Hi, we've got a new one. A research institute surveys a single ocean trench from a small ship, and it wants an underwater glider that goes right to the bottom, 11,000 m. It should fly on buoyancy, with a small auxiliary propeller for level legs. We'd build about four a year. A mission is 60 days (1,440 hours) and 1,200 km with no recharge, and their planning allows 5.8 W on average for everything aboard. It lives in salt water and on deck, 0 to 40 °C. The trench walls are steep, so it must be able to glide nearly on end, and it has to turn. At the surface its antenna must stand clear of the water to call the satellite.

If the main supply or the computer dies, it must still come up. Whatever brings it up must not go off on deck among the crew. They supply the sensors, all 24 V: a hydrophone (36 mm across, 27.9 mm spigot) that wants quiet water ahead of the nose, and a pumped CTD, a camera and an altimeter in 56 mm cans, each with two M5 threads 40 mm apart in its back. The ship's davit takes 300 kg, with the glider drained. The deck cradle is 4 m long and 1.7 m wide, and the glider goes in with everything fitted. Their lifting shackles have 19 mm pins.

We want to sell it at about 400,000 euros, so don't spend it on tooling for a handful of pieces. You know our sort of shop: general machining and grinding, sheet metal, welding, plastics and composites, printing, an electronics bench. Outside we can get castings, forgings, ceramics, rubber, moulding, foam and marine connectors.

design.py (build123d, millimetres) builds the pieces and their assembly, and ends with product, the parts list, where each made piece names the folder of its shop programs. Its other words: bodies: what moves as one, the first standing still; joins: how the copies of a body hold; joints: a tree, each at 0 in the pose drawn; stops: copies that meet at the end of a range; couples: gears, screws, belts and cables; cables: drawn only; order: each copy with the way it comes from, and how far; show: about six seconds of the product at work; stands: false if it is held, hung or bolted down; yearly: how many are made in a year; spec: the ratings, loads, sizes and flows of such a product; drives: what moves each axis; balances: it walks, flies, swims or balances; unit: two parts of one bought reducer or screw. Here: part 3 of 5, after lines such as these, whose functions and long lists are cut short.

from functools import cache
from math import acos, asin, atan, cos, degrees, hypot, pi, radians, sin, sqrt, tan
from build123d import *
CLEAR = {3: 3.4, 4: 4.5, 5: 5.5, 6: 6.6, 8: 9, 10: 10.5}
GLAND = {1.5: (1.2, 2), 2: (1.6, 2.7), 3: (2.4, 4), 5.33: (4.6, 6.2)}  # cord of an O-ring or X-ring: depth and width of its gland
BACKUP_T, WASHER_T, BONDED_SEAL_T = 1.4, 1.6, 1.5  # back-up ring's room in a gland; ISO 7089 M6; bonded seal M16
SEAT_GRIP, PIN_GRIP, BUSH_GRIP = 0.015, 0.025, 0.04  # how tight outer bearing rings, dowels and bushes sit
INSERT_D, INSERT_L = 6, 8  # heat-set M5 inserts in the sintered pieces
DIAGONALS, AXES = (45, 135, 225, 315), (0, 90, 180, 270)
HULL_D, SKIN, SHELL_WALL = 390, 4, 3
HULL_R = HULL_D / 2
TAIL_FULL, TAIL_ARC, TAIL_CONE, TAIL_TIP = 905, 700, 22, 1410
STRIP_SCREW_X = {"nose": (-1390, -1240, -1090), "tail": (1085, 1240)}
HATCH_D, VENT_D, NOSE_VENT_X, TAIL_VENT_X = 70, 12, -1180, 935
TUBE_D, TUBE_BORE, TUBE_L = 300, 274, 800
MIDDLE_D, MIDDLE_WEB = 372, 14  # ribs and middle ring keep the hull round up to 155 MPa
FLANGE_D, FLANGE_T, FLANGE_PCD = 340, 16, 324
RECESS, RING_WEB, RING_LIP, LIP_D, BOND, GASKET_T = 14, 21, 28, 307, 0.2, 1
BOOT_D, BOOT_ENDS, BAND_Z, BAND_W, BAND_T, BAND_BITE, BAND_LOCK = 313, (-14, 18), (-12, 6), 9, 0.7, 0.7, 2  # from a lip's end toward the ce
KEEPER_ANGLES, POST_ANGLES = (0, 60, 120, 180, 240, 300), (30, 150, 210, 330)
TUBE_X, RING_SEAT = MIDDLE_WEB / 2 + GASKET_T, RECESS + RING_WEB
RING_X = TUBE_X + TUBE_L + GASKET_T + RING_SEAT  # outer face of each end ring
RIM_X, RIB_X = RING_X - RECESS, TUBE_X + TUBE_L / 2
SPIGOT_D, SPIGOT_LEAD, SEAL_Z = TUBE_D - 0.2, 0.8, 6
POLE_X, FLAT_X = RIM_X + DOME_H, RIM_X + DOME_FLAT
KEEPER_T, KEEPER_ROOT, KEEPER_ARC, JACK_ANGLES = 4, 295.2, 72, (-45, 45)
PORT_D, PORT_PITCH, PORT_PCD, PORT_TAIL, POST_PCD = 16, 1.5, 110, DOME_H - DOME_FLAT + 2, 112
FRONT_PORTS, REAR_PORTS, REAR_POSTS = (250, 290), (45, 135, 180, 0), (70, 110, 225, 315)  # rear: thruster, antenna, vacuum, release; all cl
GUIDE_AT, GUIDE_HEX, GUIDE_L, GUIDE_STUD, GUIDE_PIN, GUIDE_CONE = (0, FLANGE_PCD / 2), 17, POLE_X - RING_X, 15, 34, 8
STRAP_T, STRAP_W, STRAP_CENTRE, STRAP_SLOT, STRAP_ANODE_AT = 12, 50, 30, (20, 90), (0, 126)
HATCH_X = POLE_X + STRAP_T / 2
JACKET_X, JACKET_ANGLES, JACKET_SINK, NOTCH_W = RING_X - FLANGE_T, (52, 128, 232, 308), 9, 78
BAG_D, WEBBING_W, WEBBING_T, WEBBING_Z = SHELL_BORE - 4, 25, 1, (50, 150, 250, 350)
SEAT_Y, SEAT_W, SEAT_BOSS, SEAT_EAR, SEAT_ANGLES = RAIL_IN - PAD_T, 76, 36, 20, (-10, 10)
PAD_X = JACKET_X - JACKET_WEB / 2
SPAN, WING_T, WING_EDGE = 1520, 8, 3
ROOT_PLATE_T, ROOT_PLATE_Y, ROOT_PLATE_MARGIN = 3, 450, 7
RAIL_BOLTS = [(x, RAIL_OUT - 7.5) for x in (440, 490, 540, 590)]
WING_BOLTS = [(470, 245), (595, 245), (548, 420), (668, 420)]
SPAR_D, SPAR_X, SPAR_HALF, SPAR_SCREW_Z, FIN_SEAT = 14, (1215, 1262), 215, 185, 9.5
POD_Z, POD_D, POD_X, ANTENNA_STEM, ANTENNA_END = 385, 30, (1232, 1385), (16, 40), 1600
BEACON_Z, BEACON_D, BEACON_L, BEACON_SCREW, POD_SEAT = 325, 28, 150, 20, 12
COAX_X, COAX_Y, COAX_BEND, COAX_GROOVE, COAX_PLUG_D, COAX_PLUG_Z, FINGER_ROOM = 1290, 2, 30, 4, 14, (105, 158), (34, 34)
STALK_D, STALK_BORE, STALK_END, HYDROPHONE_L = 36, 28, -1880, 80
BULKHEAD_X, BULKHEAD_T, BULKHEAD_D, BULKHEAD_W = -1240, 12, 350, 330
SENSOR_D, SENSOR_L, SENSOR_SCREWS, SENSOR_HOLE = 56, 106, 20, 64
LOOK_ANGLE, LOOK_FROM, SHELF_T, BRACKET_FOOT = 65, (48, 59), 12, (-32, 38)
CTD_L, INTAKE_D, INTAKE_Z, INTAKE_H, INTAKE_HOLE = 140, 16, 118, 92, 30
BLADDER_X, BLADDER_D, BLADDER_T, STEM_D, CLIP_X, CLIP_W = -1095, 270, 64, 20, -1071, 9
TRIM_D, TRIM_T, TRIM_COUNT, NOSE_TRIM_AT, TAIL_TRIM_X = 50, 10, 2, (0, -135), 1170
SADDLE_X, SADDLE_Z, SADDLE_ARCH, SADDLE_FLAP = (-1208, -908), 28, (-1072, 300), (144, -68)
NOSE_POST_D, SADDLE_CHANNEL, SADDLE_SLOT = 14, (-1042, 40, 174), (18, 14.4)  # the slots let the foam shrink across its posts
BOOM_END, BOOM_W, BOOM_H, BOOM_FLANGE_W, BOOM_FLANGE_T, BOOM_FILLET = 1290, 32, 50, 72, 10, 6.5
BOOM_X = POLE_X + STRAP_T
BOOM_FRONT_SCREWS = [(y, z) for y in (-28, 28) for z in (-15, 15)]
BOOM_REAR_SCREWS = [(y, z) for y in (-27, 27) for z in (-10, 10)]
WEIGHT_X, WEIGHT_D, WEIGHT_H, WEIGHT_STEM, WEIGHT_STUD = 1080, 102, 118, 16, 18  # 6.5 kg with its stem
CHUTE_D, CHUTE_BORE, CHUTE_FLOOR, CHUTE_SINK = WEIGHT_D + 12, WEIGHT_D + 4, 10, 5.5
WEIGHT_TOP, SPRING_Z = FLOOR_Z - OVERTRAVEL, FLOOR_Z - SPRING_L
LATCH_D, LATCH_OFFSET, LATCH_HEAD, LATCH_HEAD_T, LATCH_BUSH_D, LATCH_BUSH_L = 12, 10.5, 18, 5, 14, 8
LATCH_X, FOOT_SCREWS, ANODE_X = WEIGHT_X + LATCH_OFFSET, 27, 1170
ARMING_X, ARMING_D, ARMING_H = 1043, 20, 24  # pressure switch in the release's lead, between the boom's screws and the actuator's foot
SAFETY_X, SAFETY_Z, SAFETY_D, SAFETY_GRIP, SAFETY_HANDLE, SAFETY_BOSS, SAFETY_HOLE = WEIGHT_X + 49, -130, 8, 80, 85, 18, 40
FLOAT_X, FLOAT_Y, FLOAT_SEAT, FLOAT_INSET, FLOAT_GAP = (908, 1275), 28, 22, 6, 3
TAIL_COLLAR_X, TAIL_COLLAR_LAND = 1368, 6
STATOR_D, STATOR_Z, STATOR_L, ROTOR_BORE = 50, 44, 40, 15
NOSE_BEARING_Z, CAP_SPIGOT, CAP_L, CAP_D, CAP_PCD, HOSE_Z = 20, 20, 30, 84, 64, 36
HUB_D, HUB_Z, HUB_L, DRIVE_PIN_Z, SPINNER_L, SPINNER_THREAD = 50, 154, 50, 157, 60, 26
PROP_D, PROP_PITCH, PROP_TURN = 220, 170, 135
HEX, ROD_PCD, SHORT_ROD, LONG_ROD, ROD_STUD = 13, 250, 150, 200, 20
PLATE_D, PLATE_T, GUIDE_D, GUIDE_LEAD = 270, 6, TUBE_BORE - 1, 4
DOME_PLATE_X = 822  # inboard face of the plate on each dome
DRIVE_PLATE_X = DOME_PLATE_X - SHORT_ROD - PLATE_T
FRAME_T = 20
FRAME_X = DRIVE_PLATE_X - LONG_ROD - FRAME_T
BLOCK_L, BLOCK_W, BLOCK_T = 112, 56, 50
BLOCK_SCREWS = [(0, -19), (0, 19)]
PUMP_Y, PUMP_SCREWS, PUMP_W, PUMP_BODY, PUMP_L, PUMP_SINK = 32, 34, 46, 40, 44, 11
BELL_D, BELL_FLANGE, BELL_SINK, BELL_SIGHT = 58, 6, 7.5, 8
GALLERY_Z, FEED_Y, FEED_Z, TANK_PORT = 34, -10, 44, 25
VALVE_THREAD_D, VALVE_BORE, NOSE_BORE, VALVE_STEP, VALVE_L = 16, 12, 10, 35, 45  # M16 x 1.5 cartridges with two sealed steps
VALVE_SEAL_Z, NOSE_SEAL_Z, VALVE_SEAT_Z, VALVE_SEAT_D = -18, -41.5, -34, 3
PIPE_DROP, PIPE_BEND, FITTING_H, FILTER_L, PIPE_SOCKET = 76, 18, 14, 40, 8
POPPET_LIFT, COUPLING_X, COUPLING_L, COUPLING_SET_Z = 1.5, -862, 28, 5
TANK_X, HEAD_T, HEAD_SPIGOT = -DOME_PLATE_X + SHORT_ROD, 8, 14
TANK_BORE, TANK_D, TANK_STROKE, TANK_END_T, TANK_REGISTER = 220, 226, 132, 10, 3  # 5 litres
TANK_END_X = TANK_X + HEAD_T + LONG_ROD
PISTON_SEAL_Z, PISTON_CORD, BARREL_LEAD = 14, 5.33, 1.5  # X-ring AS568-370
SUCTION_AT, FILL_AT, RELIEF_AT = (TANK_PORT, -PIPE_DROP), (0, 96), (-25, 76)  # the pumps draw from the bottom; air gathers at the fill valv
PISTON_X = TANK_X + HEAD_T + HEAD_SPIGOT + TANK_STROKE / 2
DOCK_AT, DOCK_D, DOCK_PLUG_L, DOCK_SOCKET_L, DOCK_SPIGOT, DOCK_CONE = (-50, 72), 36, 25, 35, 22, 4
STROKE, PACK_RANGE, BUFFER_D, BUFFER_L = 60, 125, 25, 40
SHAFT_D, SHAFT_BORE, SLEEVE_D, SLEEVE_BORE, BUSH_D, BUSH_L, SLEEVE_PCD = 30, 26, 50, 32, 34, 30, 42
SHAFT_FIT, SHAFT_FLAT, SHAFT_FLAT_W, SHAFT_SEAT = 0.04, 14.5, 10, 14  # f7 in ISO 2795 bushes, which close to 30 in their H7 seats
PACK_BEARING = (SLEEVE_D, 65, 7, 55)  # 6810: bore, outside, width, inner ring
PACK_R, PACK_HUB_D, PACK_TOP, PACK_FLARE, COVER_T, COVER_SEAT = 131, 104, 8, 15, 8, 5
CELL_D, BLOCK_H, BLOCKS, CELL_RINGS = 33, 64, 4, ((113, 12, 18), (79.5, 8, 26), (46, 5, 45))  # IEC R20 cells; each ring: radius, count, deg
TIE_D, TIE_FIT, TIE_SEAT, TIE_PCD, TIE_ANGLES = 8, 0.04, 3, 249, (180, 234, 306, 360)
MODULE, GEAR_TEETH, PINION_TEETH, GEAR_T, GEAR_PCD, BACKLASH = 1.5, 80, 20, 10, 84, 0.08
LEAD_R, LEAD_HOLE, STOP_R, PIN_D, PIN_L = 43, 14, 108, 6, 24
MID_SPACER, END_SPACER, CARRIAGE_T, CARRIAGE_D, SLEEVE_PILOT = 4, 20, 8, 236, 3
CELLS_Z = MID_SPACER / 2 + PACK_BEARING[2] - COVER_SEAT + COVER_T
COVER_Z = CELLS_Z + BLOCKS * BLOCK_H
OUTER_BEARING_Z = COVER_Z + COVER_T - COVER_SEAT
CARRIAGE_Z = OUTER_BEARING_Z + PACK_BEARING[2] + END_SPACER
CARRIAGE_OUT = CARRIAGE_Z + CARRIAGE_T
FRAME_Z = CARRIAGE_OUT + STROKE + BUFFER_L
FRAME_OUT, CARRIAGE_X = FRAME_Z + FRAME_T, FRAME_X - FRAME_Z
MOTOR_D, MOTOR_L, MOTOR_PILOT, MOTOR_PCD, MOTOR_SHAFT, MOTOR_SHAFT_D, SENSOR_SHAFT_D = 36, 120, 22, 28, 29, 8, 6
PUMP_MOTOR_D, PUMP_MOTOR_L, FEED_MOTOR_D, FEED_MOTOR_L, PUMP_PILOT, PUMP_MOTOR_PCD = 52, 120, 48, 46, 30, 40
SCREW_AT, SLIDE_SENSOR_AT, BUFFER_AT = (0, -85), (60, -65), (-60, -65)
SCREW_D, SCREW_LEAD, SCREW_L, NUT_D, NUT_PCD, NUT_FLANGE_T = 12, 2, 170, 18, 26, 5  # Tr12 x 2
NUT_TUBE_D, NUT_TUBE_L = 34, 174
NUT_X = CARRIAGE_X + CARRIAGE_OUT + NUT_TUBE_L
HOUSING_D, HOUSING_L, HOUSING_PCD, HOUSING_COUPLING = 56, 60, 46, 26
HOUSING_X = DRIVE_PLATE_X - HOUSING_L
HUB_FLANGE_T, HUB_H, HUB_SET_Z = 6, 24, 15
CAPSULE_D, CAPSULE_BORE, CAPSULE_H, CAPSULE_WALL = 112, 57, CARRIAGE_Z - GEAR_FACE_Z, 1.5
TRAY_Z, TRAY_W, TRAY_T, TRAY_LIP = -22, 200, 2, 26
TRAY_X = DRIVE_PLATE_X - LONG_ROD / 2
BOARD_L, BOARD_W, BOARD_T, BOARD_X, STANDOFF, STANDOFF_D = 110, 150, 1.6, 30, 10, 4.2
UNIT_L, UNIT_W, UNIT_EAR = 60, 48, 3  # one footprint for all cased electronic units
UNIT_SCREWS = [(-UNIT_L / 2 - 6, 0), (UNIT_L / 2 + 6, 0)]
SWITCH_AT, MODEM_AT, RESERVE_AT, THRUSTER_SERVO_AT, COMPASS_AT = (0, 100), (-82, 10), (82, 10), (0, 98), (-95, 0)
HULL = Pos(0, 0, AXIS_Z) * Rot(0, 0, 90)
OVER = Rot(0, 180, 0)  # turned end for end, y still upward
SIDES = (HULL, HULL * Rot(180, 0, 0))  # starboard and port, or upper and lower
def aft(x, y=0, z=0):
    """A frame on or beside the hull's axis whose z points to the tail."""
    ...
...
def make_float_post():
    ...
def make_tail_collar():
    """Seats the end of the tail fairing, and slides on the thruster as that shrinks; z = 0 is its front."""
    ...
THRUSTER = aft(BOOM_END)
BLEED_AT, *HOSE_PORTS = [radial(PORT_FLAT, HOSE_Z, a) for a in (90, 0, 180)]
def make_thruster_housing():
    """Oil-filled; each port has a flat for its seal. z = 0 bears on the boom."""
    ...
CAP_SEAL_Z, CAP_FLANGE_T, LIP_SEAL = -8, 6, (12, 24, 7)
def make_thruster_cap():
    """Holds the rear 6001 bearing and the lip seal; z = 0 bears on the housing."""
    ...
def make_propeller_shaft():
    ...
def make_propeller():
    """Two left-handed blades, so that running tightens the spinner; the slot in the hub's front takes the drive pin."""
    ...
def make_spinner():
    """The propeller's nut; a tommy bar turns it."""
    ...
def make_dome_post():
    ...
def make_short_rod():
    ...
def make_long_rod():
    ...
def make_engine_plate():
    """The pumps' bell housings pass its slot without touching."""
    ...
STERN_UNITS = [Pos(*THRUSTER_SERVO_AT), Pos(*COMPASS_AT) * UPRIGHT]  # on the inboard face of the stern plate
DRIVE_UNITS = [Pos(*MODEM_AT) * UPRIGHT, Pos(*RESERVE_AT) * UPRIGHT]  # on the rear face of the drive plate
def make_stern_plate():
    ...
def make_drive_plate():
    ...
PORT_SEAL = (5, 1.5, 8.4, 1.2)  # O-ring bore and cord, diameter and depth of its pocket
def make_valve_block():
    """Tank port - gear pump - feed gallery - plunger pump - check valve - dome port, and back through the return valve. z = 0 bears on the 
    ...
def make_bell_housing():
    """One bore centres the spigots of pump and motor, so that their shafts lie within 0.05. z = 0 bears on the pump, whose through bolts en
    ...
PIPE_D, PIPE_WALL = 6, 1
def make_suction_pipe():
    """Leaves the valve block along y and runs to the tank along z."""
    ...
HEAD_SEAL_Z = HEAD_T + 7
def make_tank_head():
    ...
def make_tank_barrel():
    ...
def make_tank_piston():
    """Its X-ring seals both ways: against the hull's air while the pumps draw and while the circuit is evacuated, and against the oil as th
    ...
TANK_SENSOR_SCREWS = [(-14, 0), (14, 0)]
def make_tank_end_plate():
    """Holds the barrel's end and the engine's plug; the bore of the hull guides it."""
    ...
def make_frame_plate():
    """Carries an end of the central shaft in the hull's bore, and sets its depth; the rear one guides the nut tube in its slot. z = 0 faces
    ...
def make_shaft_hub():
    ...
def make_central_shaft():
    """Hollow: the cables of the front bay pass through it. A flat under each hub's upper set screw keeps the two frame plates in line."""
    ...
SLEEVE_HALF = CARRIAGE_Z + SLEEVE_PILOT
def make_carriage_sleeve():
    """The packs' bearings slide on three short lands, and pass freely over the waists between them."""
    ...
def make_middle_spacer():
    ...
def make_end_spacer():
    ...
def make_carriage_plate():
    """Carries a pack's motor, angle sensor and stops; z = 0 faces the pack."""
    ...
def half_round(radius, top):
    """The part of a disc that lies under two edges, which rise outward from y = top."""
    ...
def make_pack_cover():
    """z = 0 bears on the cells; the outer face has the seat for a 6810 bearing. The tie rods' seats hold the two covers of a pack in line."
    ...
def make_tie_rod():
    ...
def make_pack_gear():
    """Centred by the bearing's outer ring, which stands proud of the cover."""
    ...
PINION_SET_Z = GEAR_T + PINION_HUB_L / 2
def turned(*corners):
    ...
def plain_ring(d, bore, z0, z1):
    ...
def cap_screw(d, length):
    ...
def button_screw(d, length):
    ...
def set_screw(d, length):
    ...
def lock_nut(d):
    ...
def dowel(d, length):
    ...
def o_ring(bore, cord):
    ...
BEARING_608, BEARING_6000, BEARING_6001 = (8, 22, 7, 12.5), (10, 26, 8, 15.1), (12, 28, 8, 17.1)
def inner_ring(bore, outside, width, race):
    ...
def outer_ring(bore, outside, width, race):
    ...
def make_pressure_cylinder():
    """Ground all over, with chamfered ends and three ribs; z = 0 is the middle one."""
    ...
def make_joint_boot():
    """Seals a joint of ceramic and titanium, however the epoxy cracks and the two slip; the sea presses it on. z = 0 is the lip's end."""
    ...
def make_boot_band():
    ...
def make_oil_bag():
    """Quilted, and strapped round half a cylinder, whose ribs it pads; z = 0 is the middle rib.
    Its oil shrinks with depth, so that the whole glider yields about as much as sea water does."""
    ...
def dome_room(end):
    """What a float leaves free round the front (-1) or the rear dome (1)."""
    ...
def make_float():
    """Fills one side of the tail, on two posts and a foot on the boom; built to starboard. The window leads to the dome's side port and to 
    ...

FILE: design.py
@cache
def make_nose_float():
    """A saddle over dome and bladder: so high up, it keeps the glider upright wherever the packs stand. It drops over the lifting strap, and the upper posts pass its slots."""
    (front, back), (arch_x, arch_d), (flap_y, flap_z), (channel_x, channel_w, channel_z) = SADDLE_X, SADDLE_ARCH, SADDLE_FLAP, SADDLE_CHANNEL
    with BuildPart() as saddle:
        with BuildSketch(Plane.XZ):
            Polygon((front, SADDLE_Z), (arch_x, SADDLE_Z), (arch_x, flap_z), (back, flap_z), (back, HULL_R), (front, HULL_R), align=None)
        extrude(amount=HULL_R, both=True)
        add(nose_body(FLOAT_INSET), mode=Mode.INTERSECT)
        with Locations((back, 0, flap_z)):
            Box(2 * (back - front), 2 * flap_y, SADDLE_Z - flap_z, align=ON_BASE, mode=Mode.SUBTRACT)
        add(dome_room(-1), mode=Mode.SUBTRACT)
        with Locations(Pos(arch_x, 0, 0) * Rot(0, 90, 0)):
            Sunk((arch_d, arch_x - front))
        with Locations(((channel_x + back) / 2, 0, 0)):  # room for guide post and anode
            Box(back - channel_x, channel_w, channel_z, align=ON_BASE, mode=Mode.SUBTRACT)
        with Locations((-HATCH_X, 0, 0)):
            Box(STRAP_T + 0.6, STRAP_W + 0.6, HULL_D, mode=Mode.SUBTRACT)
        with Locations(*[(x, 0, HULL_R) for x in (NOSE_VENT_X, HATCH_D / 2 - VENT_D - HATCH_X)]):
            Sunk((VENT_D, HULL_R))
        with BuildSketch(Plane.YZ):
            with Locations(*circle(FLANGE_PCD, POST_ANGLES[:2])):
                SlotOverall(*SADDLE_SLOT)
        extrude(amount=front, mode=Mode.SUBTRACT)
    return saddle.part


@cache
def make_safety_pin():
    """A ball-lock pin, pulled as the glider goes over the side; z = 0 is its shoulder."""
    d, tip = SAFETY_D - 0.05, -SAFETY_GRIP - 8
    return turned((0, tip), (d - 2, tip), (d, tip + 1), (d, 0), (12, 0), (12, SAFETY_HANDLE - 14), (24, SAFETY_HANDLE - 10), (24, SAFETY_HANDLE - 4), (8, SAFETY_HANDLE - 4),
                  (8, SAFETY_HANDLE), (0, SAFETY_HANDLE))


PLUG_H = 48


def port_unit(d, high, tail):
    """Screws into a dome's port; tail is the lead-through that shows inside."""
    with BuildPart() as unit:
        extrude(hexagon(21), min(high, 12))
        revolve(profile((0, -tail), (10, -tail), (10, -18), (PORT_D, -18), (PORT_D, 0), (24, 0), (24, 2), (d, 2), (d, high - 4), (d - 6, high), (0, high)), Axis.Z)
    return unit.part


@cache
def make_bulkhead_connector():
    return port_unit(20, PLUG_H, PORT_TAIL)


RELEASE_PLUG_H = 24


@cache
def make_release_connector():
    return port_unit(20, RELEASE_PLUG_H, PORT_TAIL)


@cache
def make_pressure_sensor():
    return port_unit(18, STRAP_T - 2, PORT_TAIL)


@cache
def make_vacuum_plug():
    """Opened only to close or open the hull; between times the compass unit's sensor reports the vacuum."""
    return port_unit(16, 18, 20)


@cache
def backup_ring(face, cord):
    """z = 0 is the middle of its O-ring."""
    depth, width = GLAND[cord]
    return plain_ring(face - 0.04, face - 2 * depth + 0.04, width / 2 + 0.1, width / 2 + BACKUP_T)


def dock_half(length, *front):
    """Half of the blind-mate connector, screwed on from behind; its cables enter at the side."""
    with BuildPart() as half:
        revolve(profile((0, 0), (DOCK_D, 0), (DOCK_D, length), *front), Axis.Z)
        with Locations(*within(DOCK_SCREWS, [OVER])):
            Sunk((4, 12))
    return half.part


@cache
def make_engine_plug():
    tip = DOCK_PLUG_L + DOCK_SPIGOT
    return dock_half(DOCK_PLUG_L, (26, DOCK_PLUG_L), (26, tip - DOCK_CONE), (20, tip), (0, tip))


@cache
def make_engine_socket():
    floor = DOCK_SOCKET_L - DOCK_SPIGOT
    return dock_half(DOCK_SOCKET_L, (33, DOCK_SOCKET_L), (26.4, DOCK_SOCKET_L - DOCK_CONE), (26.4, floor), (0, floor))


@cache
def stud_round(d, high, stud, stud_l):
    """A buffer, an anode, a pressure switch or a leak probe on a threaded stud."""
    return turned((0, -stud_l), (stud, -stud_l), (stud, 0), (d, 0), (d, high - 1), (d - 2, high), (0, high))


def nose_unit(length, *front):
    """A pressure-proof can that is screwed to the bulkhead or a bracket, with its plug through it; front: the outline of its end."""
    with BuildPart() as unit:
        revolve(profile((0, -14), (16, -14), (16, 0), (SENSOR_D, 0), (SENSOR_D, length - 3), (SENSOR_D - 6, length), *front), Axis.Z)
        with Locations(*within(UNIT_FOOT, [OVER])):
            Sunk((5, 11))
    return unit.part


@cache
def make_ctd():
    """Its pump draws the water past cell and optode from a mast that stands out in the stream."""
    with BuildPart() as ctd:
        add(nose_unit(CTD_L, (0, CTD_L)))
        with Locations(INTAKE):
            Cylinder(INTAKE_D / 2, INTAKE_H, align=ON_BASE)
            with Locations((-3.5, 0, INTAKE_H), (3.5, 0, INTAKE_H)):  # intake and exhaust
                Sunk((5, 20))
    return ctd.part


@cache
def make_camera():
    return nose_unit(SENSOR_L, (40, SENSOR_L), (0, SENSOR_L + 12, -23))


@cache
def make_altimeter():
    return nose_unit(SENSOR_L, (44, SENSOR_L), (44, SENSOR_L + 4), (0, SENSOR_L + 4))


@cache
def make_line_canister():
    """Its cap is the float; the burn wire lets it go, and it takes the line out through the skin."""
    return nose_unit(SENSOR_L, (46, SENSOR_L), (0, SENSOR_L + 12, -28))


@cache
def make_hydrophone():
    return turned((0, -30), (STALK_BORE - 0.1, -30), (STALK_BORE - 0.1, 0), (STALK_D, 0), (STALK_D, HYDROPHONE_L - STALK_D / 2), (0, HYDROPHONE_L, -STALK_D / 2))


@cache
def make_antenna():
    (stem_d, stem_l), length = ANTENNA_STEM, ANTENNA_END - POD_X[1]
    return turned((0, 1 - stem_l), (stem_d, 1 - stem_l), (stem_d, 0), (24, 0), (24, length - 12), (0, length, -12))


@cache
def make_bladder():
    """Drawn with the tank half full; half a litre stays in it when the tank is full. z = 0 is where the neck meets the bag."""
    wall, neck, rim, flat = 2.5, 34, BLADDER_T / 2, BLADDER_D - BLADDER_T
    return turned((STEM_D, -neck), (STEM_D + 2 * wall, -neck), (STEM_D + 2 * wall, 0), (flat, 0), (BLADDER_D, rim, -rim), (flat, BLADDER_T, -rim), (0, BLADDER_T),
                  (0, BLADDER_T - wall), (flat, BLADDER_T - wall), (BLADDER_D - 2 * wall, rim, rim - wall), (flat, wall, rim - wall), (STEM_D, wall))


@cache
def make_hose_clip():
    with BuildPart() as clip:
        revolve(tube(STEM_D + 6.4, STEM_D + 4.6, 0, CLIP_W), Axis.Z)
        with Locations((0, STEM_D / 2 + 6, CLIP_W / 2)):
            Box(14, 7, CLIP_W)
    return clip.part


def footed(d, high, *bore):
    """A round unit on an oval foot with two screws; bore: the steps of a hole in the foot."""
    with BuildPart() as unit:
        with BuildSketch():
            SlotOverall(2 * FOOT_SCREWS + 14, 24)
            with Locations(*FOOT):
                Circle(CLEAR[5] / 2, mode=Mode.SUBTRACT)
        extrude(amount=6)
        revolve(profile((0, 0), (d, 0), (d, high - 4), (d - 8, high), (0, high)), Axis.Z)
        if bore:
            with Locations(OVER):
                Sunk(*bore)
    return unit.part


RELEASE_L = 90

@cache
def make_release_actuator():
    return footed(42, RELEASE_L, (LATCH_HEAD + 0.4, LATCH_HEAD_T + 0.2), (12.1, LATCH_HEAD_T + 20))


@cache
def make_release_output():
    with BuildPart() as output:
        Cylinder(6, 20, align=ON_BASE)
        Box(11, LATCH_SLOT[0] - 0.1, 2 * LATCH_SLOT[1] - 0.4)
    return output.part


COMPENSATOR_D, BEACON_THREAD = 44, radial(ANTENNA_STEM[0] / 2, -BEACON_SCREW, 180)


@cache
def make_compensator():
    return footed(COMPENSATOR_D, 70)


@cache
def make_beacon():
    """Its stem sits in the fin's lower pod, held by a cross screw."""
    stem_d, stem_l = ANTENNA_STEM
    with BuildPart() as beacon:
        revolve(profile((0, 1 - stem_l), (stem_d, 1 - stem_l), (stem_d, 0), (BEACON_D, 0), (BEACON_D, BEACON_L - BEACON_D / 2), (0, BEACON_L, -BEACON_D / 2)), Axis.Z)
        with Locations(BEACON_THREAD):
            Sunk((4, 12))
    return beacon.part


@cache
def make_hose_elbow():
    with BuildPart() as elbow:
        revolve(profile((0, -8), (10, -8), (10, 0), (14, 0), (14, 15), (0, 15)), Axis.Z)
        with Locations(Pos(0, 0, 9) * Rot(0, 90, 0)):
            Cylinder(5, 20, align=ON_BASE)
    return elbow.part


def motor(d, length, pilot=MOTOR_PILOT, pcd=MOTOR_PCD, screw=3, shaft=MOTOR_SHAFT_D):
    """The case of a motor or sensor, behind its face at z = 0, with its socket at the back."""
    with BuildPart() as case:
        revolve(profile((0, -length), (12, -length), (12, 6 - length), (d - 4, 6 - length), (d - 2, 7 - length), (d - 2, -0.4 * length), (d, -0.4 * length),
                        (d, 0), (pilot, 0), (pilot, 2), (shaft + 0.1, 2), (shaft + 0.1, -10), (0, -10)), Axis.Z)
        with Locations(*circle(pcd, DIAGONALS)):
            Sunk((screw, 8))
    return case.part


def flatted(d, tip, flat, *back):
    """A shaft whose end has a flat on its -x side; back: the outline behind it."""
    with BuildPart() as shaft:
        revolve(profile(*back, (d, tip - 0.5), (d - 1, tip), (0, tip)), Axis.Z)
        with Locations((-d / 2, 0, tip)):
            Box(1, d, 2 * flat, mode=Mode.SUBTRACT)
    return shaft.part


@cache
def output_shaft(d=MOTOR_SHAFT_D):
    return flatted(d, MOTOR_SHAFT, 21, (0, -10), (d, -10))


ANGLE_SENSOR_L = 30


@cache
def make_gearmotor():
    return motor(MOTOR_D, MOTOR_L)


@cache
def make_angle_sensor():
    return motor(MOTOR_D, ANGLE_SENSOR_L, shaft=SENSOR_SHAFT_D)


@cache
def make_feed_motor():
    return motor(FEED_MOTOR_D, FEED_MOTOR_L, PUMP_PILOT, PUMP_MOTOR_PCD, 4)


@cache
def make_pump_motor():
    return motor(PUMP_MOTOR_D, PUMP_MOTOR_L, PUMP_PILOT, PUMP_MOTOR_PCD, 4)


@cache
def pump(corner):
    """Its ports face the valve block at z = 0, and its spigot centres the bell housing."""
    with BuildPart() as case:
        with BuildSketch():
            RectangleRounded(PUMP_W, PUMP_W, corner)
            with Locations(*PUMP_BOLTS):
                Circle(CLEAR[5] / 2, mode=Mode.SUBTRACT)
        extrude(amount=PUMP_BODY)
        Cylinder(PUMP_PILOT / 2, PUMP_L, align=ON_BASE)
        with Locations((0, 0, PUMP_L)):
            Sunk((8.1, 20))
        with Locations(OVER, Pos(0, FEED_Y) * OVER):
            Sunk((4, 6))
    return case.part


@cache
def make_pump_shaft():
    return flatted(8, PUMP_L + 15, 12, (0, PUMP_L - 20), (8, PUMP_L - 20))


@cache
def make_coupling_hub():
    """Half of a jaw coupling: a hub with a set screw and two jaws, drawn with their share of the spider."""
    with BuildPart() as hub:
        revolve(tube(25, 8, 0, 10), Axis.Z)
        for start in (0.5, 180.5):
            revolve(Rot(0, 0, start) * tube(25, 12, 10, 17.8), Axis.Z, 89)
        with Locations(radial(12.5, COUPLING_SET_Z, 180)):
            Sunk((4, 12.5))
    return hub.part


def cartridge(high, d):
    """A valve's body. Its seat faces the nose, so that the sea's pressure there presses the valve shut; the cross hole opens to the side."""
    step, nose, waist = VALVE_BORE - 0.05, NOSE_BORE - 0.05, NOSE_BORE - 1
    with BuildPart() as valve:
        extrude(hexagon(22), 7)
        revolve(profile((0, -VALVE_L), (waist, -VALVE_L), (nose, 0.5 - VALVE_L), (nose, -VALVE_STEP - 1), (waist, -VALVE_STEP), (waist, -21.5), (step, -20.5), (step, -8),
                        (VALVE_THREAD_D, -8), (VALVE_THREAD_D, 0), (21, 0), (21, 7), (d, 7), (d, high), (0, high)), Axis.Z)
        gland(VALVE_BORE, VALVE_SEAL_Z, 1.5, backup=1)
        gland(NOSE_BORE, NOSE_SEAL_Z, 1.5, backup=1)
        revolve(profile((0, -VALVE_L), (5.6, -VALVE_L), (5.6, VALVE_SEAT_Z), (VALVE_SEAT_D, VALVE_SEAT_Z), (VALVE_SEAT_D, VALVE_SEAT_Z + 2), (4, VALVE_SEAT_Z + 2),
                        (4, ARMATURE_STOP), (7, ARMATURE_STOP), (7, 4), (0, 4)), Axis.Z, mode=Mode.SUBTRACT)
        with Locations(radial(5, VALVE_SEAT_Z + 6, 0)):
            Sunk((3, 10))
    return valve.part


SOLENOID_H, ARMATURE_STOP = 34, -6


@cache
def make_return_valve():
    return cartridge(SOLENOID_H, 26)


@cache
def make_poppet():
    """The sea presses its head on the seat, with 780 N at full depth; in the upper 300 m the solenoid can push it off."""
    seat, armature = VALVE_SEAT_Z, ARMATURE_STOP + POPPET_LIFT
    return turned((0, seat - 2), (3.6, seat - 2), (3.6, seat), (1, seat), (1, seat + 10), (3.9, seat + 10), (3.9, armature), (6.9, armature), (6.9, 3.5), (0, 3.5))


@cache
def make_check_valve():
    with BuildPart() as valve:
        add(cartridge(9, 12))
        with Locations((0, 0, VALVE_SEAT_Z - 1.2)):  # the ball, on the sea's side of its seat
            Sphere(2)
    return valve.part


@cache
def make_piston_seal():
    """Four lips, squeezed 14%; unlike an O-ring it doesn't roll over on the slow stroke. z = 0 is its middle."""
    with BuildPart() as seal:
        with BuildSketch(Plane.XZ):
            with Locations(((TANK_BORE - GLAND[PISTON_CORD][0]) / 2, 0)):
                RectangleRounded(PISTON_CORD, PISTON_CORD, 1)
                with PolarLocations(0.7 * PISTON_CORD, 4):
                    Circle(0.3 * PISTON_CORD, mode=Mode.SUBTRACT)
        revolve(axis=Axis.Z)
    return seal.part


@cache
def tank_valve(high):
    """A shut valve on an M8 x 1 stud."""
    with BuildPart() as valve:
        extrude(hexagon(12), 6)
        revolve(profile((4, -7), (8, -7), (8, 0), (11, 0), (11, high - 1), (9, high), (0, high), (0, 4), (4, 4)), Axis.Z)
    return valve.part


def fitting(d, high):
    """An M8 x 1 stud with a cutting-ring socket for the 6 mm pipe."""
    with BuildPart() as piece:
        extrude(hexagon(12), 6)
        revolve(profile((0, -7), (8, -7), (8, 0), (11, 0), (11, 6), (d, 6), (d, high - 1), (d - 2, high), (0, high)), Axis.Z)
        with Locations((0, 0, high)):
            Sunk((PIPE_D, PIPE_SOCKET), (4, high + 7))
    return piece.part


@cache
def make_pipe_fitting():
    return fitting(12, FITTING_H)


@cache
def make_oil_filter():
    return fitting(22, FILTER_L)


TANK_SENSOR_H = 30


@cache
def make_tank_sensor():
    with BuildPart() as sensor:
        Box(40, 40, TANK_SENSOR_H, align=ON_BASE)
        with Locations(*spots([(0, -9), (0, 9)], TANK_SENSOR_H)):  # lenses, facing the piston's crown
            Sunk((12, 1))
        with Locations(*within(spots(TANK_SENSOR_SCREWS), [OVER])):
            Sunk((4, 11))
    return sensor.part


@cache
def make_battery():
    """Four layers of 25 places between cards, which slide on the tie rods: 14 strings of 7 cells, and two places for diodes and fuse."""
    card = (BLOCK_H - 61) / 2
    with BuildPart() as layer:
        for z in (0, BLOCK_H - card):
            with BuildSketch(Plane.XY.offset(z)):
                add(half_round(PACK_R - 0.5, PACK_TOP - 1))
                Circle(SLEEVE_D / 2 + 4, mode=Mode.SUBTRACT)
                with Locations(*circle(TIE_PCD, TIE_ANGLES)):
                    Circle((TIE_D + 0.2) / 2, mode=Mode.SUBTRACT)
            extrude(amount=card)
        with BuildSketch(Plane.XY.offset(card)):
            for r, count, apart in CELL_RINGS:
                with PolarLocations(r, count, start_angle=270 - apart * (count - 1) / 2, angular_range=apart * count):
                    Circle(CELL_D / 2)
        extrude(amount=BLOCK_H - 2 * card)
    with BuildPart() as battery:
        with Locations(*[(0, 0, k * BLOCK_H) for k in range(BLOCKS)]):
            add(layer.part)
    return battery.part


@cache
def make_capsule_rotor():
    """Turns with its pack, whose battery plugs into the boss. z = 0 lies on the gear."""
    drum, top = CAPSULE_BORE + 2 * CAPSULE_WALL, CAPSULE_H - CAPSULE_WALL - 0.2
    with BuildPart() as rotor:
        revolve(profile((CAPSULE_BORE, 0), (CAPSULE_D - 2 * CAPSULE_WALL - 0.4, 0), (CAPSULE_D - 2 * CAPSULE_WALL - 0.4, CAPSULE_WALL), (drum, CAPSULE_WALL), (drum, top),
                        (CAPSULE_BORE, top)), Axis.Z)
        with Locations(Pos(0, LEAD_R) * OVER):
            Cylinder(LEAD_HOLE / 2 - 0.1, COVER_T + GEAR_T, align=ON_BASE)
    return rotor.part


@cache
def make_capsule_case():
    """Stands with the carriage; a flat cable is wound inside like a clock's spring."""
    room, lid = CAPSULE_D - 2 * CAPSULE_WALL, CAPSULE_H - CAPSULE_WALL
    with BuildPart() as case:
        revolve(profile((CAPSULE_BORE, lid), (room, lid), (room, 0.5), (CAPSULE_D, 0.5), (CAPSULE_D, CAPSULE_H), (CAPSULE_BORE, CAPSULE_H)), Axis.Z)
        with Locations((0, -LEAD_R, CAPSULE_H)):
            Cylinder(LEAD_HOLE / 2 - 0.1, CARRIAGE_T, align=ON_BASE)
    return case.part


@cache
def make_lead_screw():
    """z = 0 is the shoulder against the front bearing."""
    return flatted(8, 35, 8, (0, -SCREW_L), (SCREW_D, -SCREW_L), (SCREW_D, 0), (8, 0))


@cache
def make_lead_nut():
    with BuildPart() as nut:
        revolve(profile((SCREW_D, -22), (NUT_D, -22), (NUT_D, 0), (NUT_TUBE_D, 0), (NUT_TUBE_D, NUT_FLANGE_T), (SCREW_D, NUT_FLANGE_T)), Axis.Z)
        with Locations(*circle(NUT_PCD, DIAGONALS)):
            Hole(CLEAR[4] / 2)
    return nut.part


SLIDE_SENSOR_L = 160


@cache
def make_slide_sensor():
    return turned((5.1, -16), (12, -16), (12, 0), (20, 0), (20, SLIDE_SENSOR_L), (0, SLIDE_SENSOR_L), (0, SLIDE_SENSOR_L - 6), (5.1, SLIDE_SENSOR_L - 6))


@cache
def make_slide_sensor_rod():
    return turned((0, -16), (5, -16), (5, 0), (10, 0), (10, 4), (5, 4), (5, 200), (0, 200))


@cache
def cased_unit(high):
    """An electronic unit on two ears, with its socket on top."""
    with BuildPart() as unit:
        with BuildSketch():
            RectangleRounded(UNIT_L + 22, 20, 4)
            with Locations(*UNIT_SCREWS):
                Circle(CLEAR[4] / 2, mode=Mode.SUBTRACT)
        extrude(amount=UNIT_EAR)
        with BuildSketch():
            RectangleRounded(UNIT_L, UNIT_W, 3)
        extrude(amount=high - 6)
        Box(44, 12, high, align=ON_BASE)
    return unit.part


SERVO_H, SWITCH_H, MODEM_H, RESERVE_H, COMPASS_H = 26, 32, 26, 46, 20


# ------------------------------------------------------------------------------------------- assembly
FLANGES, DOMES, JACKETS, RIBS = ends(RING_X), ends(RIM_X), ends(JACKET_X), ends(RIB_X)
FRONT_POLE, REAR_POLE = ends(POLE_X)
BLOCK, BLOCK_BACK = aft(-FLAT_X), aft(BLOCK_T - FLAT_X)
ENGINE_PLATE, ENGINE_BACK = aft(-DOME_PLATE_X - PLATE_T), aft(-DOME_PLATE_X)
STERN_PLATE, STERN_FRONT = fore(DOME_PLATE_X + PLATE_T), fore(DOME_PLATE_X)
DRIVE_PLATE, DRIVE_BACK = aft(DRIVE_PLATE_X), aft(DRIVE_PLATE_X + PLATE_T)
TANK, TANK_END = aft(TANK_X), aft(TANK_END_X)
HOUSING, NUT = aft(HOUSING_X, *SCREW_AT), aft(NUT_X, *SCREW_AT)
CAP, SHAFT = aft(TAIL_TIP), THRUSTER * Rot(0, 0, PROP_TURN)
TRAY = HULL * Pos(TRAY_X, 0, TRAY_Z)
BOARD = TRAY * Pos(BOARD_X, 0, STANDOFF - TRAY_T)
RODS = circle(ROD_PCD, DIAGONALS)
up = lambda z: Pos(0, 0, z)
FLAT_UP = Rot(0, 0, -90)  # turns a shaft's flat, and the set screw on it, to the top
MESH = Rot(0, 0, 180 / PINION_TEETH)  # a pinion turns a gap toward the gear's tooth
CARRIAGE_PLATES, FRAME_PLATES = within(PACKS, [up(CARRIAGE_Z)]), within(PACKS, [up(FRAME_Z)])
PINION_Z = COVER_Z + COVER_T + 1
COVERS = within(PACKS, [up(CELLS_Z) * OVER, up(COVER_Z)])
PACK_BEARINGS = within(PACKS, [up(MID_SPACER / 2), up(OUTER_BEARING_Z)])
PACK_MOTORS = within(PACKS, [MOTOR_AT * up(CARRIAGE_OUT) * OVER])
ANGLE_SENSORS = within(PACKS, [SENSOR_AT * up(CARRIAGE_OUT) * OVER])
DRIVE_PINIONS = within(PACKS, [MOTOR_AT * up(PINION_Z) * MESH])
SENSOR_PINIONS = within(PACKS, [SENSOR_AT * up(PINION_Z) * MESH])
DRIVE_SETS, SENSOR_SETS = within(DRIVE_PINIONS, [radial(9.5, PINION_SET_Z, 0)]), within(SENSOR_PINIONS, [radial(8.5, PINION_SET_Z, 0)])
STOP_PINS = within(PACKS, [Pos(0, -STOP_R, COVER_Z)]) + within(PACKS, circle(2 * STOP_R, STOP_ANGLES, CARRIAGE_OUT - PIN_L))
PITCH_MOTOR = DRIVE_BACK * Pos(*SCREW_AT) * OVER
PUMP_MOTOR, FEED_MOTOR = within([ENGINE_BACK], within(PUMPS, [OVER]))
BELLS, ON_BELL = within([BLOCK_BACK * up(PUMP_BODY)], PUMPS), Rot(0, 0, 45)  # a motor's screws lie between the pump's
COUPLINGS = within([aft(COUPLING_X, -PUMP_Y), aft(COUPLING_X, PUMP_Y), HOUSING * up(HOUSING_COUPLING)], [FLAT_UP, up(COUPLING_L) * OVER * FLAT_UP])
COUPLING_SETS = within(COUPLINGS, [radial(9.5, COUPLING_SET_Z, 180)])
BOOM_SCREWS = within([aft(BOOM_X)], spots(BOOM_FRONT_SCREWS, BOOM_FLANGE_T))
HULL_SEALS = within(FLANGES, [OVER * up(SEAL_Z)])  # z points to the dry side
LIPS, BAGS = within(RIBS, [at * up(RING_LIP - TUBE_L / 2) for at in (up(0), OVER)]), within(RIBS, [up(0), OVER])
VALVE_SEALS, NOSE_SEALS = (within([BLOCK], within(CAVITIES, [up(z)])) for z in (VALVE_SEAL_Z, NOSE_SEAL_Z))
GUIDE_POSTS, RAIL_SEATS = within(FLANGES, [Pos(*GUIDE_AT)]), within(JACKETS, BOTH_SIDES)
PADS = within(SIDES, [Pos(x, SEAT_Y, 0) * Rot(-90, 0, 0) for x in (-PAD_X, PAD_X)])
SKIDS = within(PACKS, [SKID_AT])
NOSE_TRIM, TAIL_TRIM = BULKHEAD_FRONT * Pos(*NOSE_TRIM_AT), HULL * TAIL_TRIM_AT
ENGINE_PLUG, ENGINE_SOCKET = aft(TANK_END_X + TANK_END_T, *DOCK_AT), fore(CARRIAGE_X - FRAME_OUT, *DOCK_AT)
SHAFT_HUBS = within(FRAME_PLATES, [OVER])
HUB_SETS = (within(SHAFT_HUBS, [radial(r + 6, HUB_SET_Z, a) for r, a in (((SHAFT_D - SHAFT_FIT) / 2, 0), (SHAFT_FLAT, 90))])
            + within([BULKHEAD_FRONT], [radial(STALK_D / 2 + 6, HUB_SET_Z, a) for a in (0, 90)]))
SERVO_DRIVES = within([ENGINE_BACK], SERVOS) + [STERN_FRONT * STERN_UNITS[0]]
COMPASS, (MODEM, RESERVE), SWITCH = STERN_FRONT * STERN_UNITS[1], within([DRIVE_BACK], DRIVE_UNITS), fore(DRIVE_PLATE_X, *SWITCH_AT)
CONNECTORS = within([FRONT_POLE], circle(PORT_PCD, FRONT_PORTS)) + within([REAR_POLE], circle(PORT_PCD, REAR_PORTS[:2]))
VACUUM_PORT, RELEASE_PORT = within([REAR_POLE], circle(PORT_PCD, REAR_PORTS[2:]))
FAIRING_SCREWS = within([HULL], RING_SCREWS["nose"] + RING_SCREWS["tail"])
SKIN_SCREWS = within([HULL], [at for places in (*SEAM_SCREWS.values(), *COLLAR_SCREWS.values()) for at in places])
STRIP_INSERTS = {end: within([HULL], within(SEAM_SCREWS[end, -1] + SEAM_SCREWS[end, 1], [up(-SKIN - 0.2)])) for end in STRIP_SCREW_X}
BRACKET_INSERTS = within([BULKHEAD_FRONT], within(BRACKETS, within(UNIT_FOOT, [OVER])))
INSERTS = STRIP_INSERTS["nose"] + STRIP_INSERTS["tail"] + BRACKET_INSERTS
ROOT_BOLTS = within([HULL], spots([(x, side * y) for side in (1, -1) for x, y in RAIL_BOLTS + WING_BOLTS]))
ROOT_GRIP = WING_T / 2 + ROOT_PLATE_T
WASHERS = (within([BULKHEAD_FRONT], circle(FLANGE_PCD, POST_ANGLES)) + within([TANK_END * up(TANK_END_T), fore(FRAME_X)], RODS)
           + within(SIDES, FLOAT_BOLTS) + within(JACKETS, JACKET_BOLTS) + within(SIDES, [FLOAT_FOOT_AT * up(FLOAT_SEAT)]))
SLIDE_SENSOR = aft(FRAME_X + FRAME_T, *SLIDE_SENSOR_AT)

if __name__ == "__main__":
    assembly = Compound(children=[
        *[at * make_pressure_cylinder() for at in RIBS],  # Pressure cylinder
        aft(0) * make_middle_ring(),  # Middle ring
        *[at * OVER * make_end_ring() for at in FLANGES],  # End ring
        *[at * plain_ring(TUBE_D, TUBE_BORE, 0, GASKET_T) for at in (*ends(MIDDLE_WEB / 2), *ends(TUBE_X + TUBE_L))],  # Bearing gasket
        *[at * make_joint_boot() for at in LIPS],  # Joint boot
        *[at * up(z) * make_boot_band() for at in LIPS for z in BAND_Z],  # Boot band
        DOMES[0] * make_front_dome(),  # Front dome
        DOMES[1] * make_rear_dome(),  # Rear dome
        *[at * o_ring(299, 3) for at in HULL_SEALS],  # Hull O-ring
        *[at * backup_ring(SPIGOT_D + 2 * GLAND[3][0], 3) for at in HULL_SEALS],  # Back-up ring
        *[at * make_dome_keeper() for at in within(FLANGES, BOTH_SIDES)],  # Dome keeper
        *[at * cap_screw(8, 16) for at in within(FLANGES, circle(FLANGE_PCD, KEEPER_ANGLES, KEEPER_T))],  # Keeper screw
        *[at * make_guide_post() for at in GUIDE_POSTS],  # Guide post
        *[at * up(GUIDE_L + STRAP_T) * lock_nut(10) for at in GUIDE_POSTS],  # Guide nut
        *[at * make_lifting_strap() for at in (FRONT_POLE, REAR_POLE)],  # Lifting strap
        *[FRONT_POLE * at * cap_screw(6, 25) for at in spots(BOOM_FRONT_SCREWS, STRAP_T)],  # Strap screw
        *[at * make_bulkhead_connector() for at in CONNECTORS],  # Bulkhead connector
        RELEASE_PORT * make_release_connector(),  # Release connector
        REAR_POLE * make_pressure_sensor(),  # Pressure sensor
        VACUUM_PORT * make_vacuum_plug(),  # Vacuum plug
        *[at * make_jacket_ring() for at in JACKETS],  # Jacket ring
        *[at * up(WASHER_T) * cap_screw(6, 35) for at in WASHERS[16:24]],  # Jacket screw
        *[at * make_oil_bag() for at in BAGS],  # Oil bag
        *[at * up(z) * plain_ring(BAG_D, BAG_D - 2 * WEBBING_T, -WEBBING_W / 2, WEBBING_W / 2) for at in BAGS for z in WEBBING_Z],  # Bag strap
        aft(0) * make_shell(),  # Shell

        *[at * make_rail_seat() for at in RAIL_SEATS],  # Rail seat
        *[at * up(-SEAT_EAR) * OVER * cap_screw(8, 35) for at in within(RAIL_SEATS, SEAT_BOLTS)],  # Seat screw
        *[at * make_rail_pad() for at in PADS],  # Rail pad
        *[at * Pos(0, SEAT_Y, 0) * Rot(-90, 0, 0) * make_rail_spacer() for at in SIDES],  # Rail spacer
        *[at * make_side_rail() for at in SIDES],  # Side rail
        *[at * cap_screw(8, 40) for at in within(SIDES, RAIL_SCREWS)],  # Rail screw
        *[at * MIDDLE_SCREW * cap_screw(6, 35) for at in SIDES],  # Middle screw
        *[at * make_wing() for at in SIDES],  # Wing
        *[at * make_root_plate() for at in within(SIDES, [up(WING_T / 2), up(-ROOT_GRIP)])],  # Root plate
        *[at * up(ROOT_GRIP) * button_screw(5, 22) for at in ROOT_BOLTS],  # Root bolt
        *[at * up(-ROOT_GRIP) * OVER * lock_nut(5) for at in ROOT_BOLTS],  # Root nut
        HULL * make_upper_nose_fairing(),  # Upper nose fairing
        HULL * make_lower_nose_fairing(),  # Lower nose fairing
        HULL * make_upper_tail_fairing(),  # Upper tail fairing
        HULL * make_lower_tail_fairing(),  # Lower tail fairing
        *[at * make_nose_seam_strip() for at in SIDES],  # Nose seam strip
        *[at * make_tail_seam_strip() for at in SIDES],  # Tail seam strip
        *[at * button_screw(5, 20) for at in FAIRING_SCREWS],  # Fairing screw
        *[at * button_screw(5, 14) for at in SKIN_SCREWS],  # Skin screw
        *[at * plain_ring(INSERT_D, 5, -INSERT_L, 0) for at in INSERTS],  # Insert
        SIDES[0] * make_upper_fin(),  # Upper fin
        SIDES[1] * make_lower_fin(),  # Lower fin
        *[HULL * Pos(x, 0, 0) * make_fin_spar() for x in SPAR_X],  # Fin spar
        *[HULL * at * up(SPAR_D / 2 + 8 - BOOM_W / 2) * set_screw(5, 8) for at in SPAR_LOCKS],  # Spar set screw
        *[at * button_screw(4, 14) for at in within(SIDES, FIN_SCREWS)],  # Fin screw
        aft(POD_X[1], 0, POD_Z) * make_antenna(),  # Antenna
        HULL * Pos(COAX_X, COAX_Y, 0) * turned((0, COAX_PLUG_Z[0]), *[(COAX_PLUG_D, z) for z in COAX_PLUG_Z], (0, COAX_PLUG_Z[1])),  # Antenna connector
        aft(POD_X[1], 0, BEACON_Z) * make_beacon(),  # Beacon
        HULL * BEACON_SCREW_AT * button_screw(4, 14),  # Beacon screw

        *[at * make_nose_post() for at in within(FLANGES[:1], circle(FLANGE_PCD, POST_ANGLES, KEEPER_T))],  # Nose post
        HULL * make_nose_float(),  # Nose float
        BULKHEAD * make_nose_bulkhead(),  # Nose bulkhead
        *[at * up(WASHER_T) * cap_screw(6, 25) for at in WASHERS[:4]],  # Bulkhead screw
        BULKHEAD_FRONT * make_stalk_flange(),  # Stalk flange
        BULKHEAD * make_probe_stalk(),  # Probe stalk
        fore(STALK_END) * make_hydrophone(),  # Hydrophone
        COLLAR_AT * make_nose_collar(),  # Nose collar
        CTD * make_ctd(),  # CTD
        CAMERA * make_camera(),  # Camera
        ALTIMETER * make_altimeter(),  # Altimeter
        CANISTER * make_line_canister(),  # Line canister
        *[BULKHEAD_FRONT * at * make_sensor_bracket() for at in BRACKETS],  # Sensor bracket
        *[at * up(-SHELF_T) * OVER * cap_screw(5, 20) for at in within([CTD, CAMERA, ALTIMETER, CANISTER], UNIT_FOOT)],  # Sensor screw
        *[BULKHEAD * at * OVER * cap_screw(5, 25) for at in within(BRACKETS, UNIT_FOOT)],  # Bracket screw
        FRONT_POLE * plain_ring(24, 16.7, 0, BONDED_SEAL_T),  # Stem seal
        fore(STEM_X) * make_bladder_stem(),  # Bladder stem

        fore(BLADDER_X) * make_bladder(),  # Bladder
        fore(CLIP_X) * make_hose_clip(),  # Hose clip
        *[at * up(k * TRIM_T) * make_trim_weight() for at in (NOSE_TRIM, TAIL_TRIM) for k in range(TRIM_COUNT)],  # Trim weight
        NOSE_TRIM * up(-BULKHEAD_T) * OVER * cap_screw(6, 45),  # Nose trim screw
        NOSE_TRIM * up(TRIM_COUNT * TRIM_T) * lock_nut(6),  # Trim nut
        TAIL_TRIM * up(TRIM_COUNT * TRIM_T) * cap_screw(6, 30),  # Tail trim screw

        HULL * make_tail_boom(),  # Tail boom
        *[at * cap_screw(6, 35) for at in BOOM_SCREWS],  # Boom screw
        HULL * LATCH_AT * make_latch_shaft(),  # Latch shaft
        *[HULL * LATCH_AT * up(z) * plain_ring(LATCH_BUSH_D + 2 * BUSH_GRIP, LATCH_D + 0.05, 0, LATCH_BUSH_L) for z in (-LATCH_BUSH_L, -BOOM_W)],  # Latch bush
        HULL * LATCH_AT * make_release_actuator(),  # Release actuator
        HULL * LATCH_AT * up(LATCH_HEAD_T) * make_release_output(),  # Release output
        HULL * make_weight_chute(),  # Weight chute
        *[HULL * at * up(CHUTE_FLOOR - CHUTE_SINK) * cap_screw(5, 16) for at in CHUTE_BOLTS],  # Chute screw
        HULL * Pos(WEIGHT_X, 0, WEIGHT_TOP) * make_drop_weight(),  # Drop weight
        HULL * Pos(WEIGHT_X, 0, SPRING_Z) * make_weight_stem(),  # Weight stem
        HULL * Pos(WEIGHT_X, 0, SPRING_Z) * make_ejector_spring(),  # Ejector spring
        HULL * SAFETY_AT * make_safety_pin(),  # Safety pin
        HULL * COMPENSATOR_AT * make_compensator(),  # Compensator
        *[HULL * at * up(6) * cap_screw(5, 16) for at in within([LATCH_AT, COMPENSATOR_AT], FOOT)],  # Foot screw
        *[at * stud_round(36, 14, 6, 10) for at in (FRONT_POLE * Pos(*STRAP_ANODE_AT, STRAP_T), HULL * ANODE_AT)],  # Anode
        HULL * ARMING_AT * stud_round(ARMING_D, ARMING_H, 6, 10),  # Pressure switch
        *[at * make_float_post() for at in within(FLANGES[1:], circle(FLANGE_PCD, POST_ANGLES, KEEPER_T))],  # Float post
        *[at * make_float() for at in SIDES],  # Float
        *[at * up(WASHER_T) * cap_screw(6, 35) for at in WASHERS[12:16] + WASHERS[24:]],  # Float screw
        aft(TAIL_COLLAR_X) * make_tail_collar(),  # Tail collar
        THRUSTER * make_thruster_housing(),  # Thruster housing
        *[THRUSTER * at * OVER * cap_screw(5, 20) for at in spots(BOOM_REAR_SCREWS, -BOOM_FLANGE_T)],  # Thruster screw
        THRUSTER * plain_ring(STATOR_D - 0.04, 28, STATOR_Z, STATOR_Z + STATOR_L),  # Thruster stator
        SHAFT * plain_ring(27, ROTOR_BORE + 0.04, STATOR_Z + 2, STATOR_Z + STATOR_L - 2),  # Thruster rotor
        SHAFT * make_propeller_shaft(),  # Propeller shaft
        THRUSTER * up(NOSE_BEARING_Z) * inner_ring(*BEARING_6000),  # Front bearing inner ring
        THRUSTER * up(NOSE_BEARING_Z) * outer_ring(*BEARING_6000),  # Front bearing outer ring
        CAP * up(-CAP_SPIGOT) * inner_ring(*BEARING_6001),  # Rear bearing inner ring
        CAP * up(-CAP_SPIGOT) * outer_ring(*BEARING_6001),  # Rear bearing outer ring
        CAP * make_thruster_cap(),  # Thruster cap
        CAP * up(CAP_SEAL_Z) * o_ring(46.5, 2),  # Cap O-ring
        CAP * plain_ring(LIP_SEAL[1] + 0.2, LIP_SEAL[0], CAP_L - LIP_SEAL[2], CAP_L),  # Lip seal
        *[CAP * at * cap_screw(4, 16) for at in circle(CAP_PCD, AXES, CAP_FLANGE_T)],  # Cap screw
        *[THRUSTER * at * make_hose_elbow() for at in HOSE_PORTS],  # Hose elbow
        THRUSTER * BLEED_AT * cap_screw(5, 8),  # Bleed screw
        SHAFT * radial(-12, DRIVE_PIN_Z, 90) * dowel(4, 24),  # Drive pin
        SHAFT * up(HUB_Z) * make_propeller(),  # Propeller
        SHAFT * up(HUB_Z + HUB_L) * make_spinner(),  # Spinner

        *[at * make_dome_post() for at in within([BLOCK], circle(POST_PCD, DIAGONALS)) + within([fore(FLAT_X)], circle(POST_PCD, REAR_POSTS))],  # Dome post
        *[at * cap_screw(6, 20) for at in within([ENGINE_BACK], circle(POST_PCD, DIAGONALS)) + within([STERN_FRONT], circle(POST_PCD, REAR_POSTS))],  # Post screw
        *[at * make_short_rod() for at in within([ENGINE_BACK, STERN_FRONT], RODS)],  # Short rod
        *[at * OVER * lock_nut(6) for at in within([ENGINE_PLATE, STERN_PLATE], RODS)],  # Rod nut
        *[at * make_long_rod() for at in within([TANK * up(HEAD_T), fore(DRIVE_PLATE_X)], RODS)],  # Long rod
        ENGINE_PLATE * make_engine_plate(),  # Engine plate
        STERN_PLATE * make_stern_plate(),  # Stern plate
        DRIVE_PLATE * make_drive_plate(),  # Drive plate

        BLOCK * make_valve_block(),  # Valve block
        BLOCK * up(PORT_SEAL[3] / 2) * o_ring(*PORT_SEAL[:2]),  # Port O-ring
        *[BLOCK_BACK * at * cap_screw(8, 60) for at in spots(BLOCK_SCREWS)],  # Block screw
        BLOCK * CAVITIES[0] * make_check_valve(),  # Check valve
        BLOCK * CAVITIES[1] * make_return_valve(),  # Return valve
        BLOCK * CAVITIES[1] * make_poppet(),  # Poppet
        *[at * o_ring(9.5, 1.5) for at in VALVE_SEALS],  # Valve O-ring
        *[at * backup_ring(VALVE_BORE, 1.5) for at in VALVE_SEALS],  # Valve back-up ring
        *[at * o_ring(7.5, 1.5) for at in NOSE_SEALS],  # Seat O-ring
        *[at * backup_ring(NOSE_BORE, 1.5) for at in NOSE_SEALS],  # Seat back-up ring
        *[BLOCK * at * set_screw(6, 6) for at in FEED_ENDS],  # Gallery plug
        BLOCK_BACK * PUMPS[0] * pump(5),  # Plunger pump
        BLOCK_BACK * PUMPS[0] * FLAT_UP * make_pump_shaft(),  # Plunger pump shaft
        BLOCK_BACK * PUMPS[1] * pump(8),  # Gear pump
        BLOCK_BACK * PUMPS[1] * FLAT_UP * make_pump_shaft(),  # Gear pump shaft
        *[at * make_bell_housing() for at in BELLS],  # Bell housing
        *[BLOCK * at * up(PUMP_SINK) * OVER * cap_screw(5, 90) for at in within(PUMPS, PUMP_BOLTS)],  # Pump screw
        *[at * make_coupling_hub() for at in COUPLINGS],  # Coupling hub
        *[at * set_screw(4, 6) for at in COUPLING_SETS],  # Coupling set screw
        PUMP_MOTOR * ON_BELL * make_pump_motor(),  # Pump motor
        PUMP_MOTOR * FLAT_UP * output_shaft(),  # Pump motor shaft
        FEED_MOTOR * ON_BELL * make_feed_motor(),  # Feed motor
        FEED_MOTOR * FLAT_UP * output_shaft(),  # Feed motor shaft
        *[at * cap_screw(4, 12) for at in within([PUMP_MOTOR, FEED_MOTOR], circle(PUMP_MOTOR_PCD, AXES, BELL_FLANGE))],  # Pump motor screw
        *[at * cap_screw(3, 12) for at in within([PITCH_MOTOR], circle(MOTOR_PCD, DIAGONALS, PLATE_T))
          + within(PACK_MOTORS + ANGLE_SENSORS, circle(MOTOR_PCD, DIAGONALS, CARRIAGE_T))],  # Motor screw
        BLOCK * TANK_PORT_AT * make_pipe_fitting(),  # Pipe fitting
        BLOCK * Pos(TANK_PORT, 0, GALLERY_Z) * Rot(0, 0, 180) * make_suction_pipe(),  # Suction pipe
        fore(TANK_X, *SUCTION_AT) * make_oil_filter(),  # Oil filter
        TANK * Pos(*FILL_AT) * OVER * tank_valve(24),  # Fill valve
        TANK * Pos(*RELIEF_AT) * OVER * tank_valve(18),  # Relief valve
        TANK * make_tank_head(),  # Tank head
        TANK * up(HEAD_SEAL_Z) * o_ring(215, 3),  # Tank O-ring
        TANK * up(HEAD_T) * make_tank_barrel(),  # Tank barrel
        aft(PISTON_X) * make_tank_piston(),  # Tank piston
        aft(PISTON_X + PISTON_SEAL_Z) * make_piston_seal(),  # Piston seal
        TANK_END * make_tank_end_plate(),  # Tank end plate
        *[at * up(WASHER_T) * cap_screw(6, 25) for at in WASHERS[4:8]],  # Tank screw
        fore(TANK_END_X + TANK_REGISTER) * make_tank_sensor(),  # Tank sensor
        *[TANK_END * at * cap_screw(4, 16) for at in spots(TANK_SENSOR_SCREWS, TANK_END_T)],  # Tank sensor screw
        ENGINE_PLUG * make_engine_plug(),  # Engine plug
        *[ENGINE_PLUG * up(TANK_REGISTER - TANK_END_T) * at * OVER * cap_screw(4, 16) for at in DOCK_SCREWS],  # Plug screw
        ENGINE_SOCKET * make_engine_socket(),  # Engine socket
        *[ENGINE_SOCKET * up(-FRAME_T) * at * OVER * cap_screw(4, 30) for at in DOCK_SCREWS],  # Socket screw

        *[at * make_frame_plate() for at in FRAME_PLATES],  # Frame plate
        *[at * up(WASHER_T) * cap_screw(6, 35) for at in WASHERS[8:12]],  # Frame screw
        *[at * plain_ring(12, 6.4, 0, WASHER_T) for at in WASHERS],  # Washer
        *[at * make_shaft_hub() for at in SHAFT_HUBS],  # Shaft hub
        *[at * cap_screw(5, 16) for at in within(SHAFT_HUBS, circle(hub_pcd(SHAFT_D), DIAGONALS, HUB_FLANGE_T))
          + within([BULKHEAD_FRONT], circle(hub_pcd(STALK_D), DIAGONALS, HUB_FLANGE_T))],  # Hub screw
        *[at * set_screw(6, 6) for at in HUB_SETS],  # Hub set screw
        aft(CARRIAGE_X) * make_central_shaft(),  # Central shaft
        *[at * Pos(*BUFFER_AT) * OVER * stud_round(BUFFER_D, BUFFER_L, 6, 16) for at in FRAME_PLATES],  # Slide buffer
        aft(CARRIAGE_X) * make_carriage_sleeve(),  # Carriage sleeve
        *[at * plain_ring(BUSH_D + BUSH_GRIP, SHAFT_D, SLEEVE_HALF - BUSH_L, SLEEVE_HALF) for at in PACKS],  # Guide bush
        *[at * make_carriage_plate() for at in CARRIAGE_PLATES],  # Carriage plate
        *[at * cap_screw(4, 16) for at in within(CARRIAGE_PLATES, circle(SLEEVE_PCD, DIAGONALS, CARRIAGE_T))],  # Sleeve screw
        aft(CARRIAGE_X - MID_SPACER / 2) * make_middle_spacer(),  # Middle spacer
        *[at * up(-END_SPACER) * make_end_spacer() for at in CARRIAGE_PLATES],  # End spacer
        *[at * inner_ring(*PACK_BEARING) for at in PACK_BEARINGS],  # Pack bearing inner ring
        *[at * outer_ring(*PACK_BEARING) for at in PACK_BEARINGS],  # Pack bearing outer ring
        *[at * make_pack_cover() for at in COVERS],  # Pack cover
        *[at * up(CELLS_Z) * make_battery() for at in PACKS],  # Battery
        *[at * make_tie_rod() for at in within(PACKS, circle(TIE_PCD, TIE_ANGLES, CELLS_Z - TIE_SEAT))],  # Tie rod
        *[at * button_screw(4, 14) for at in within(COVERS, circle(TIE_PCD, TIE_ANGLES, COVER_T))],  # Tie screw
        *[at * up(COVER_Z + COVER_T) * make_pack_gear() for at in PACKS],  # Pack gear
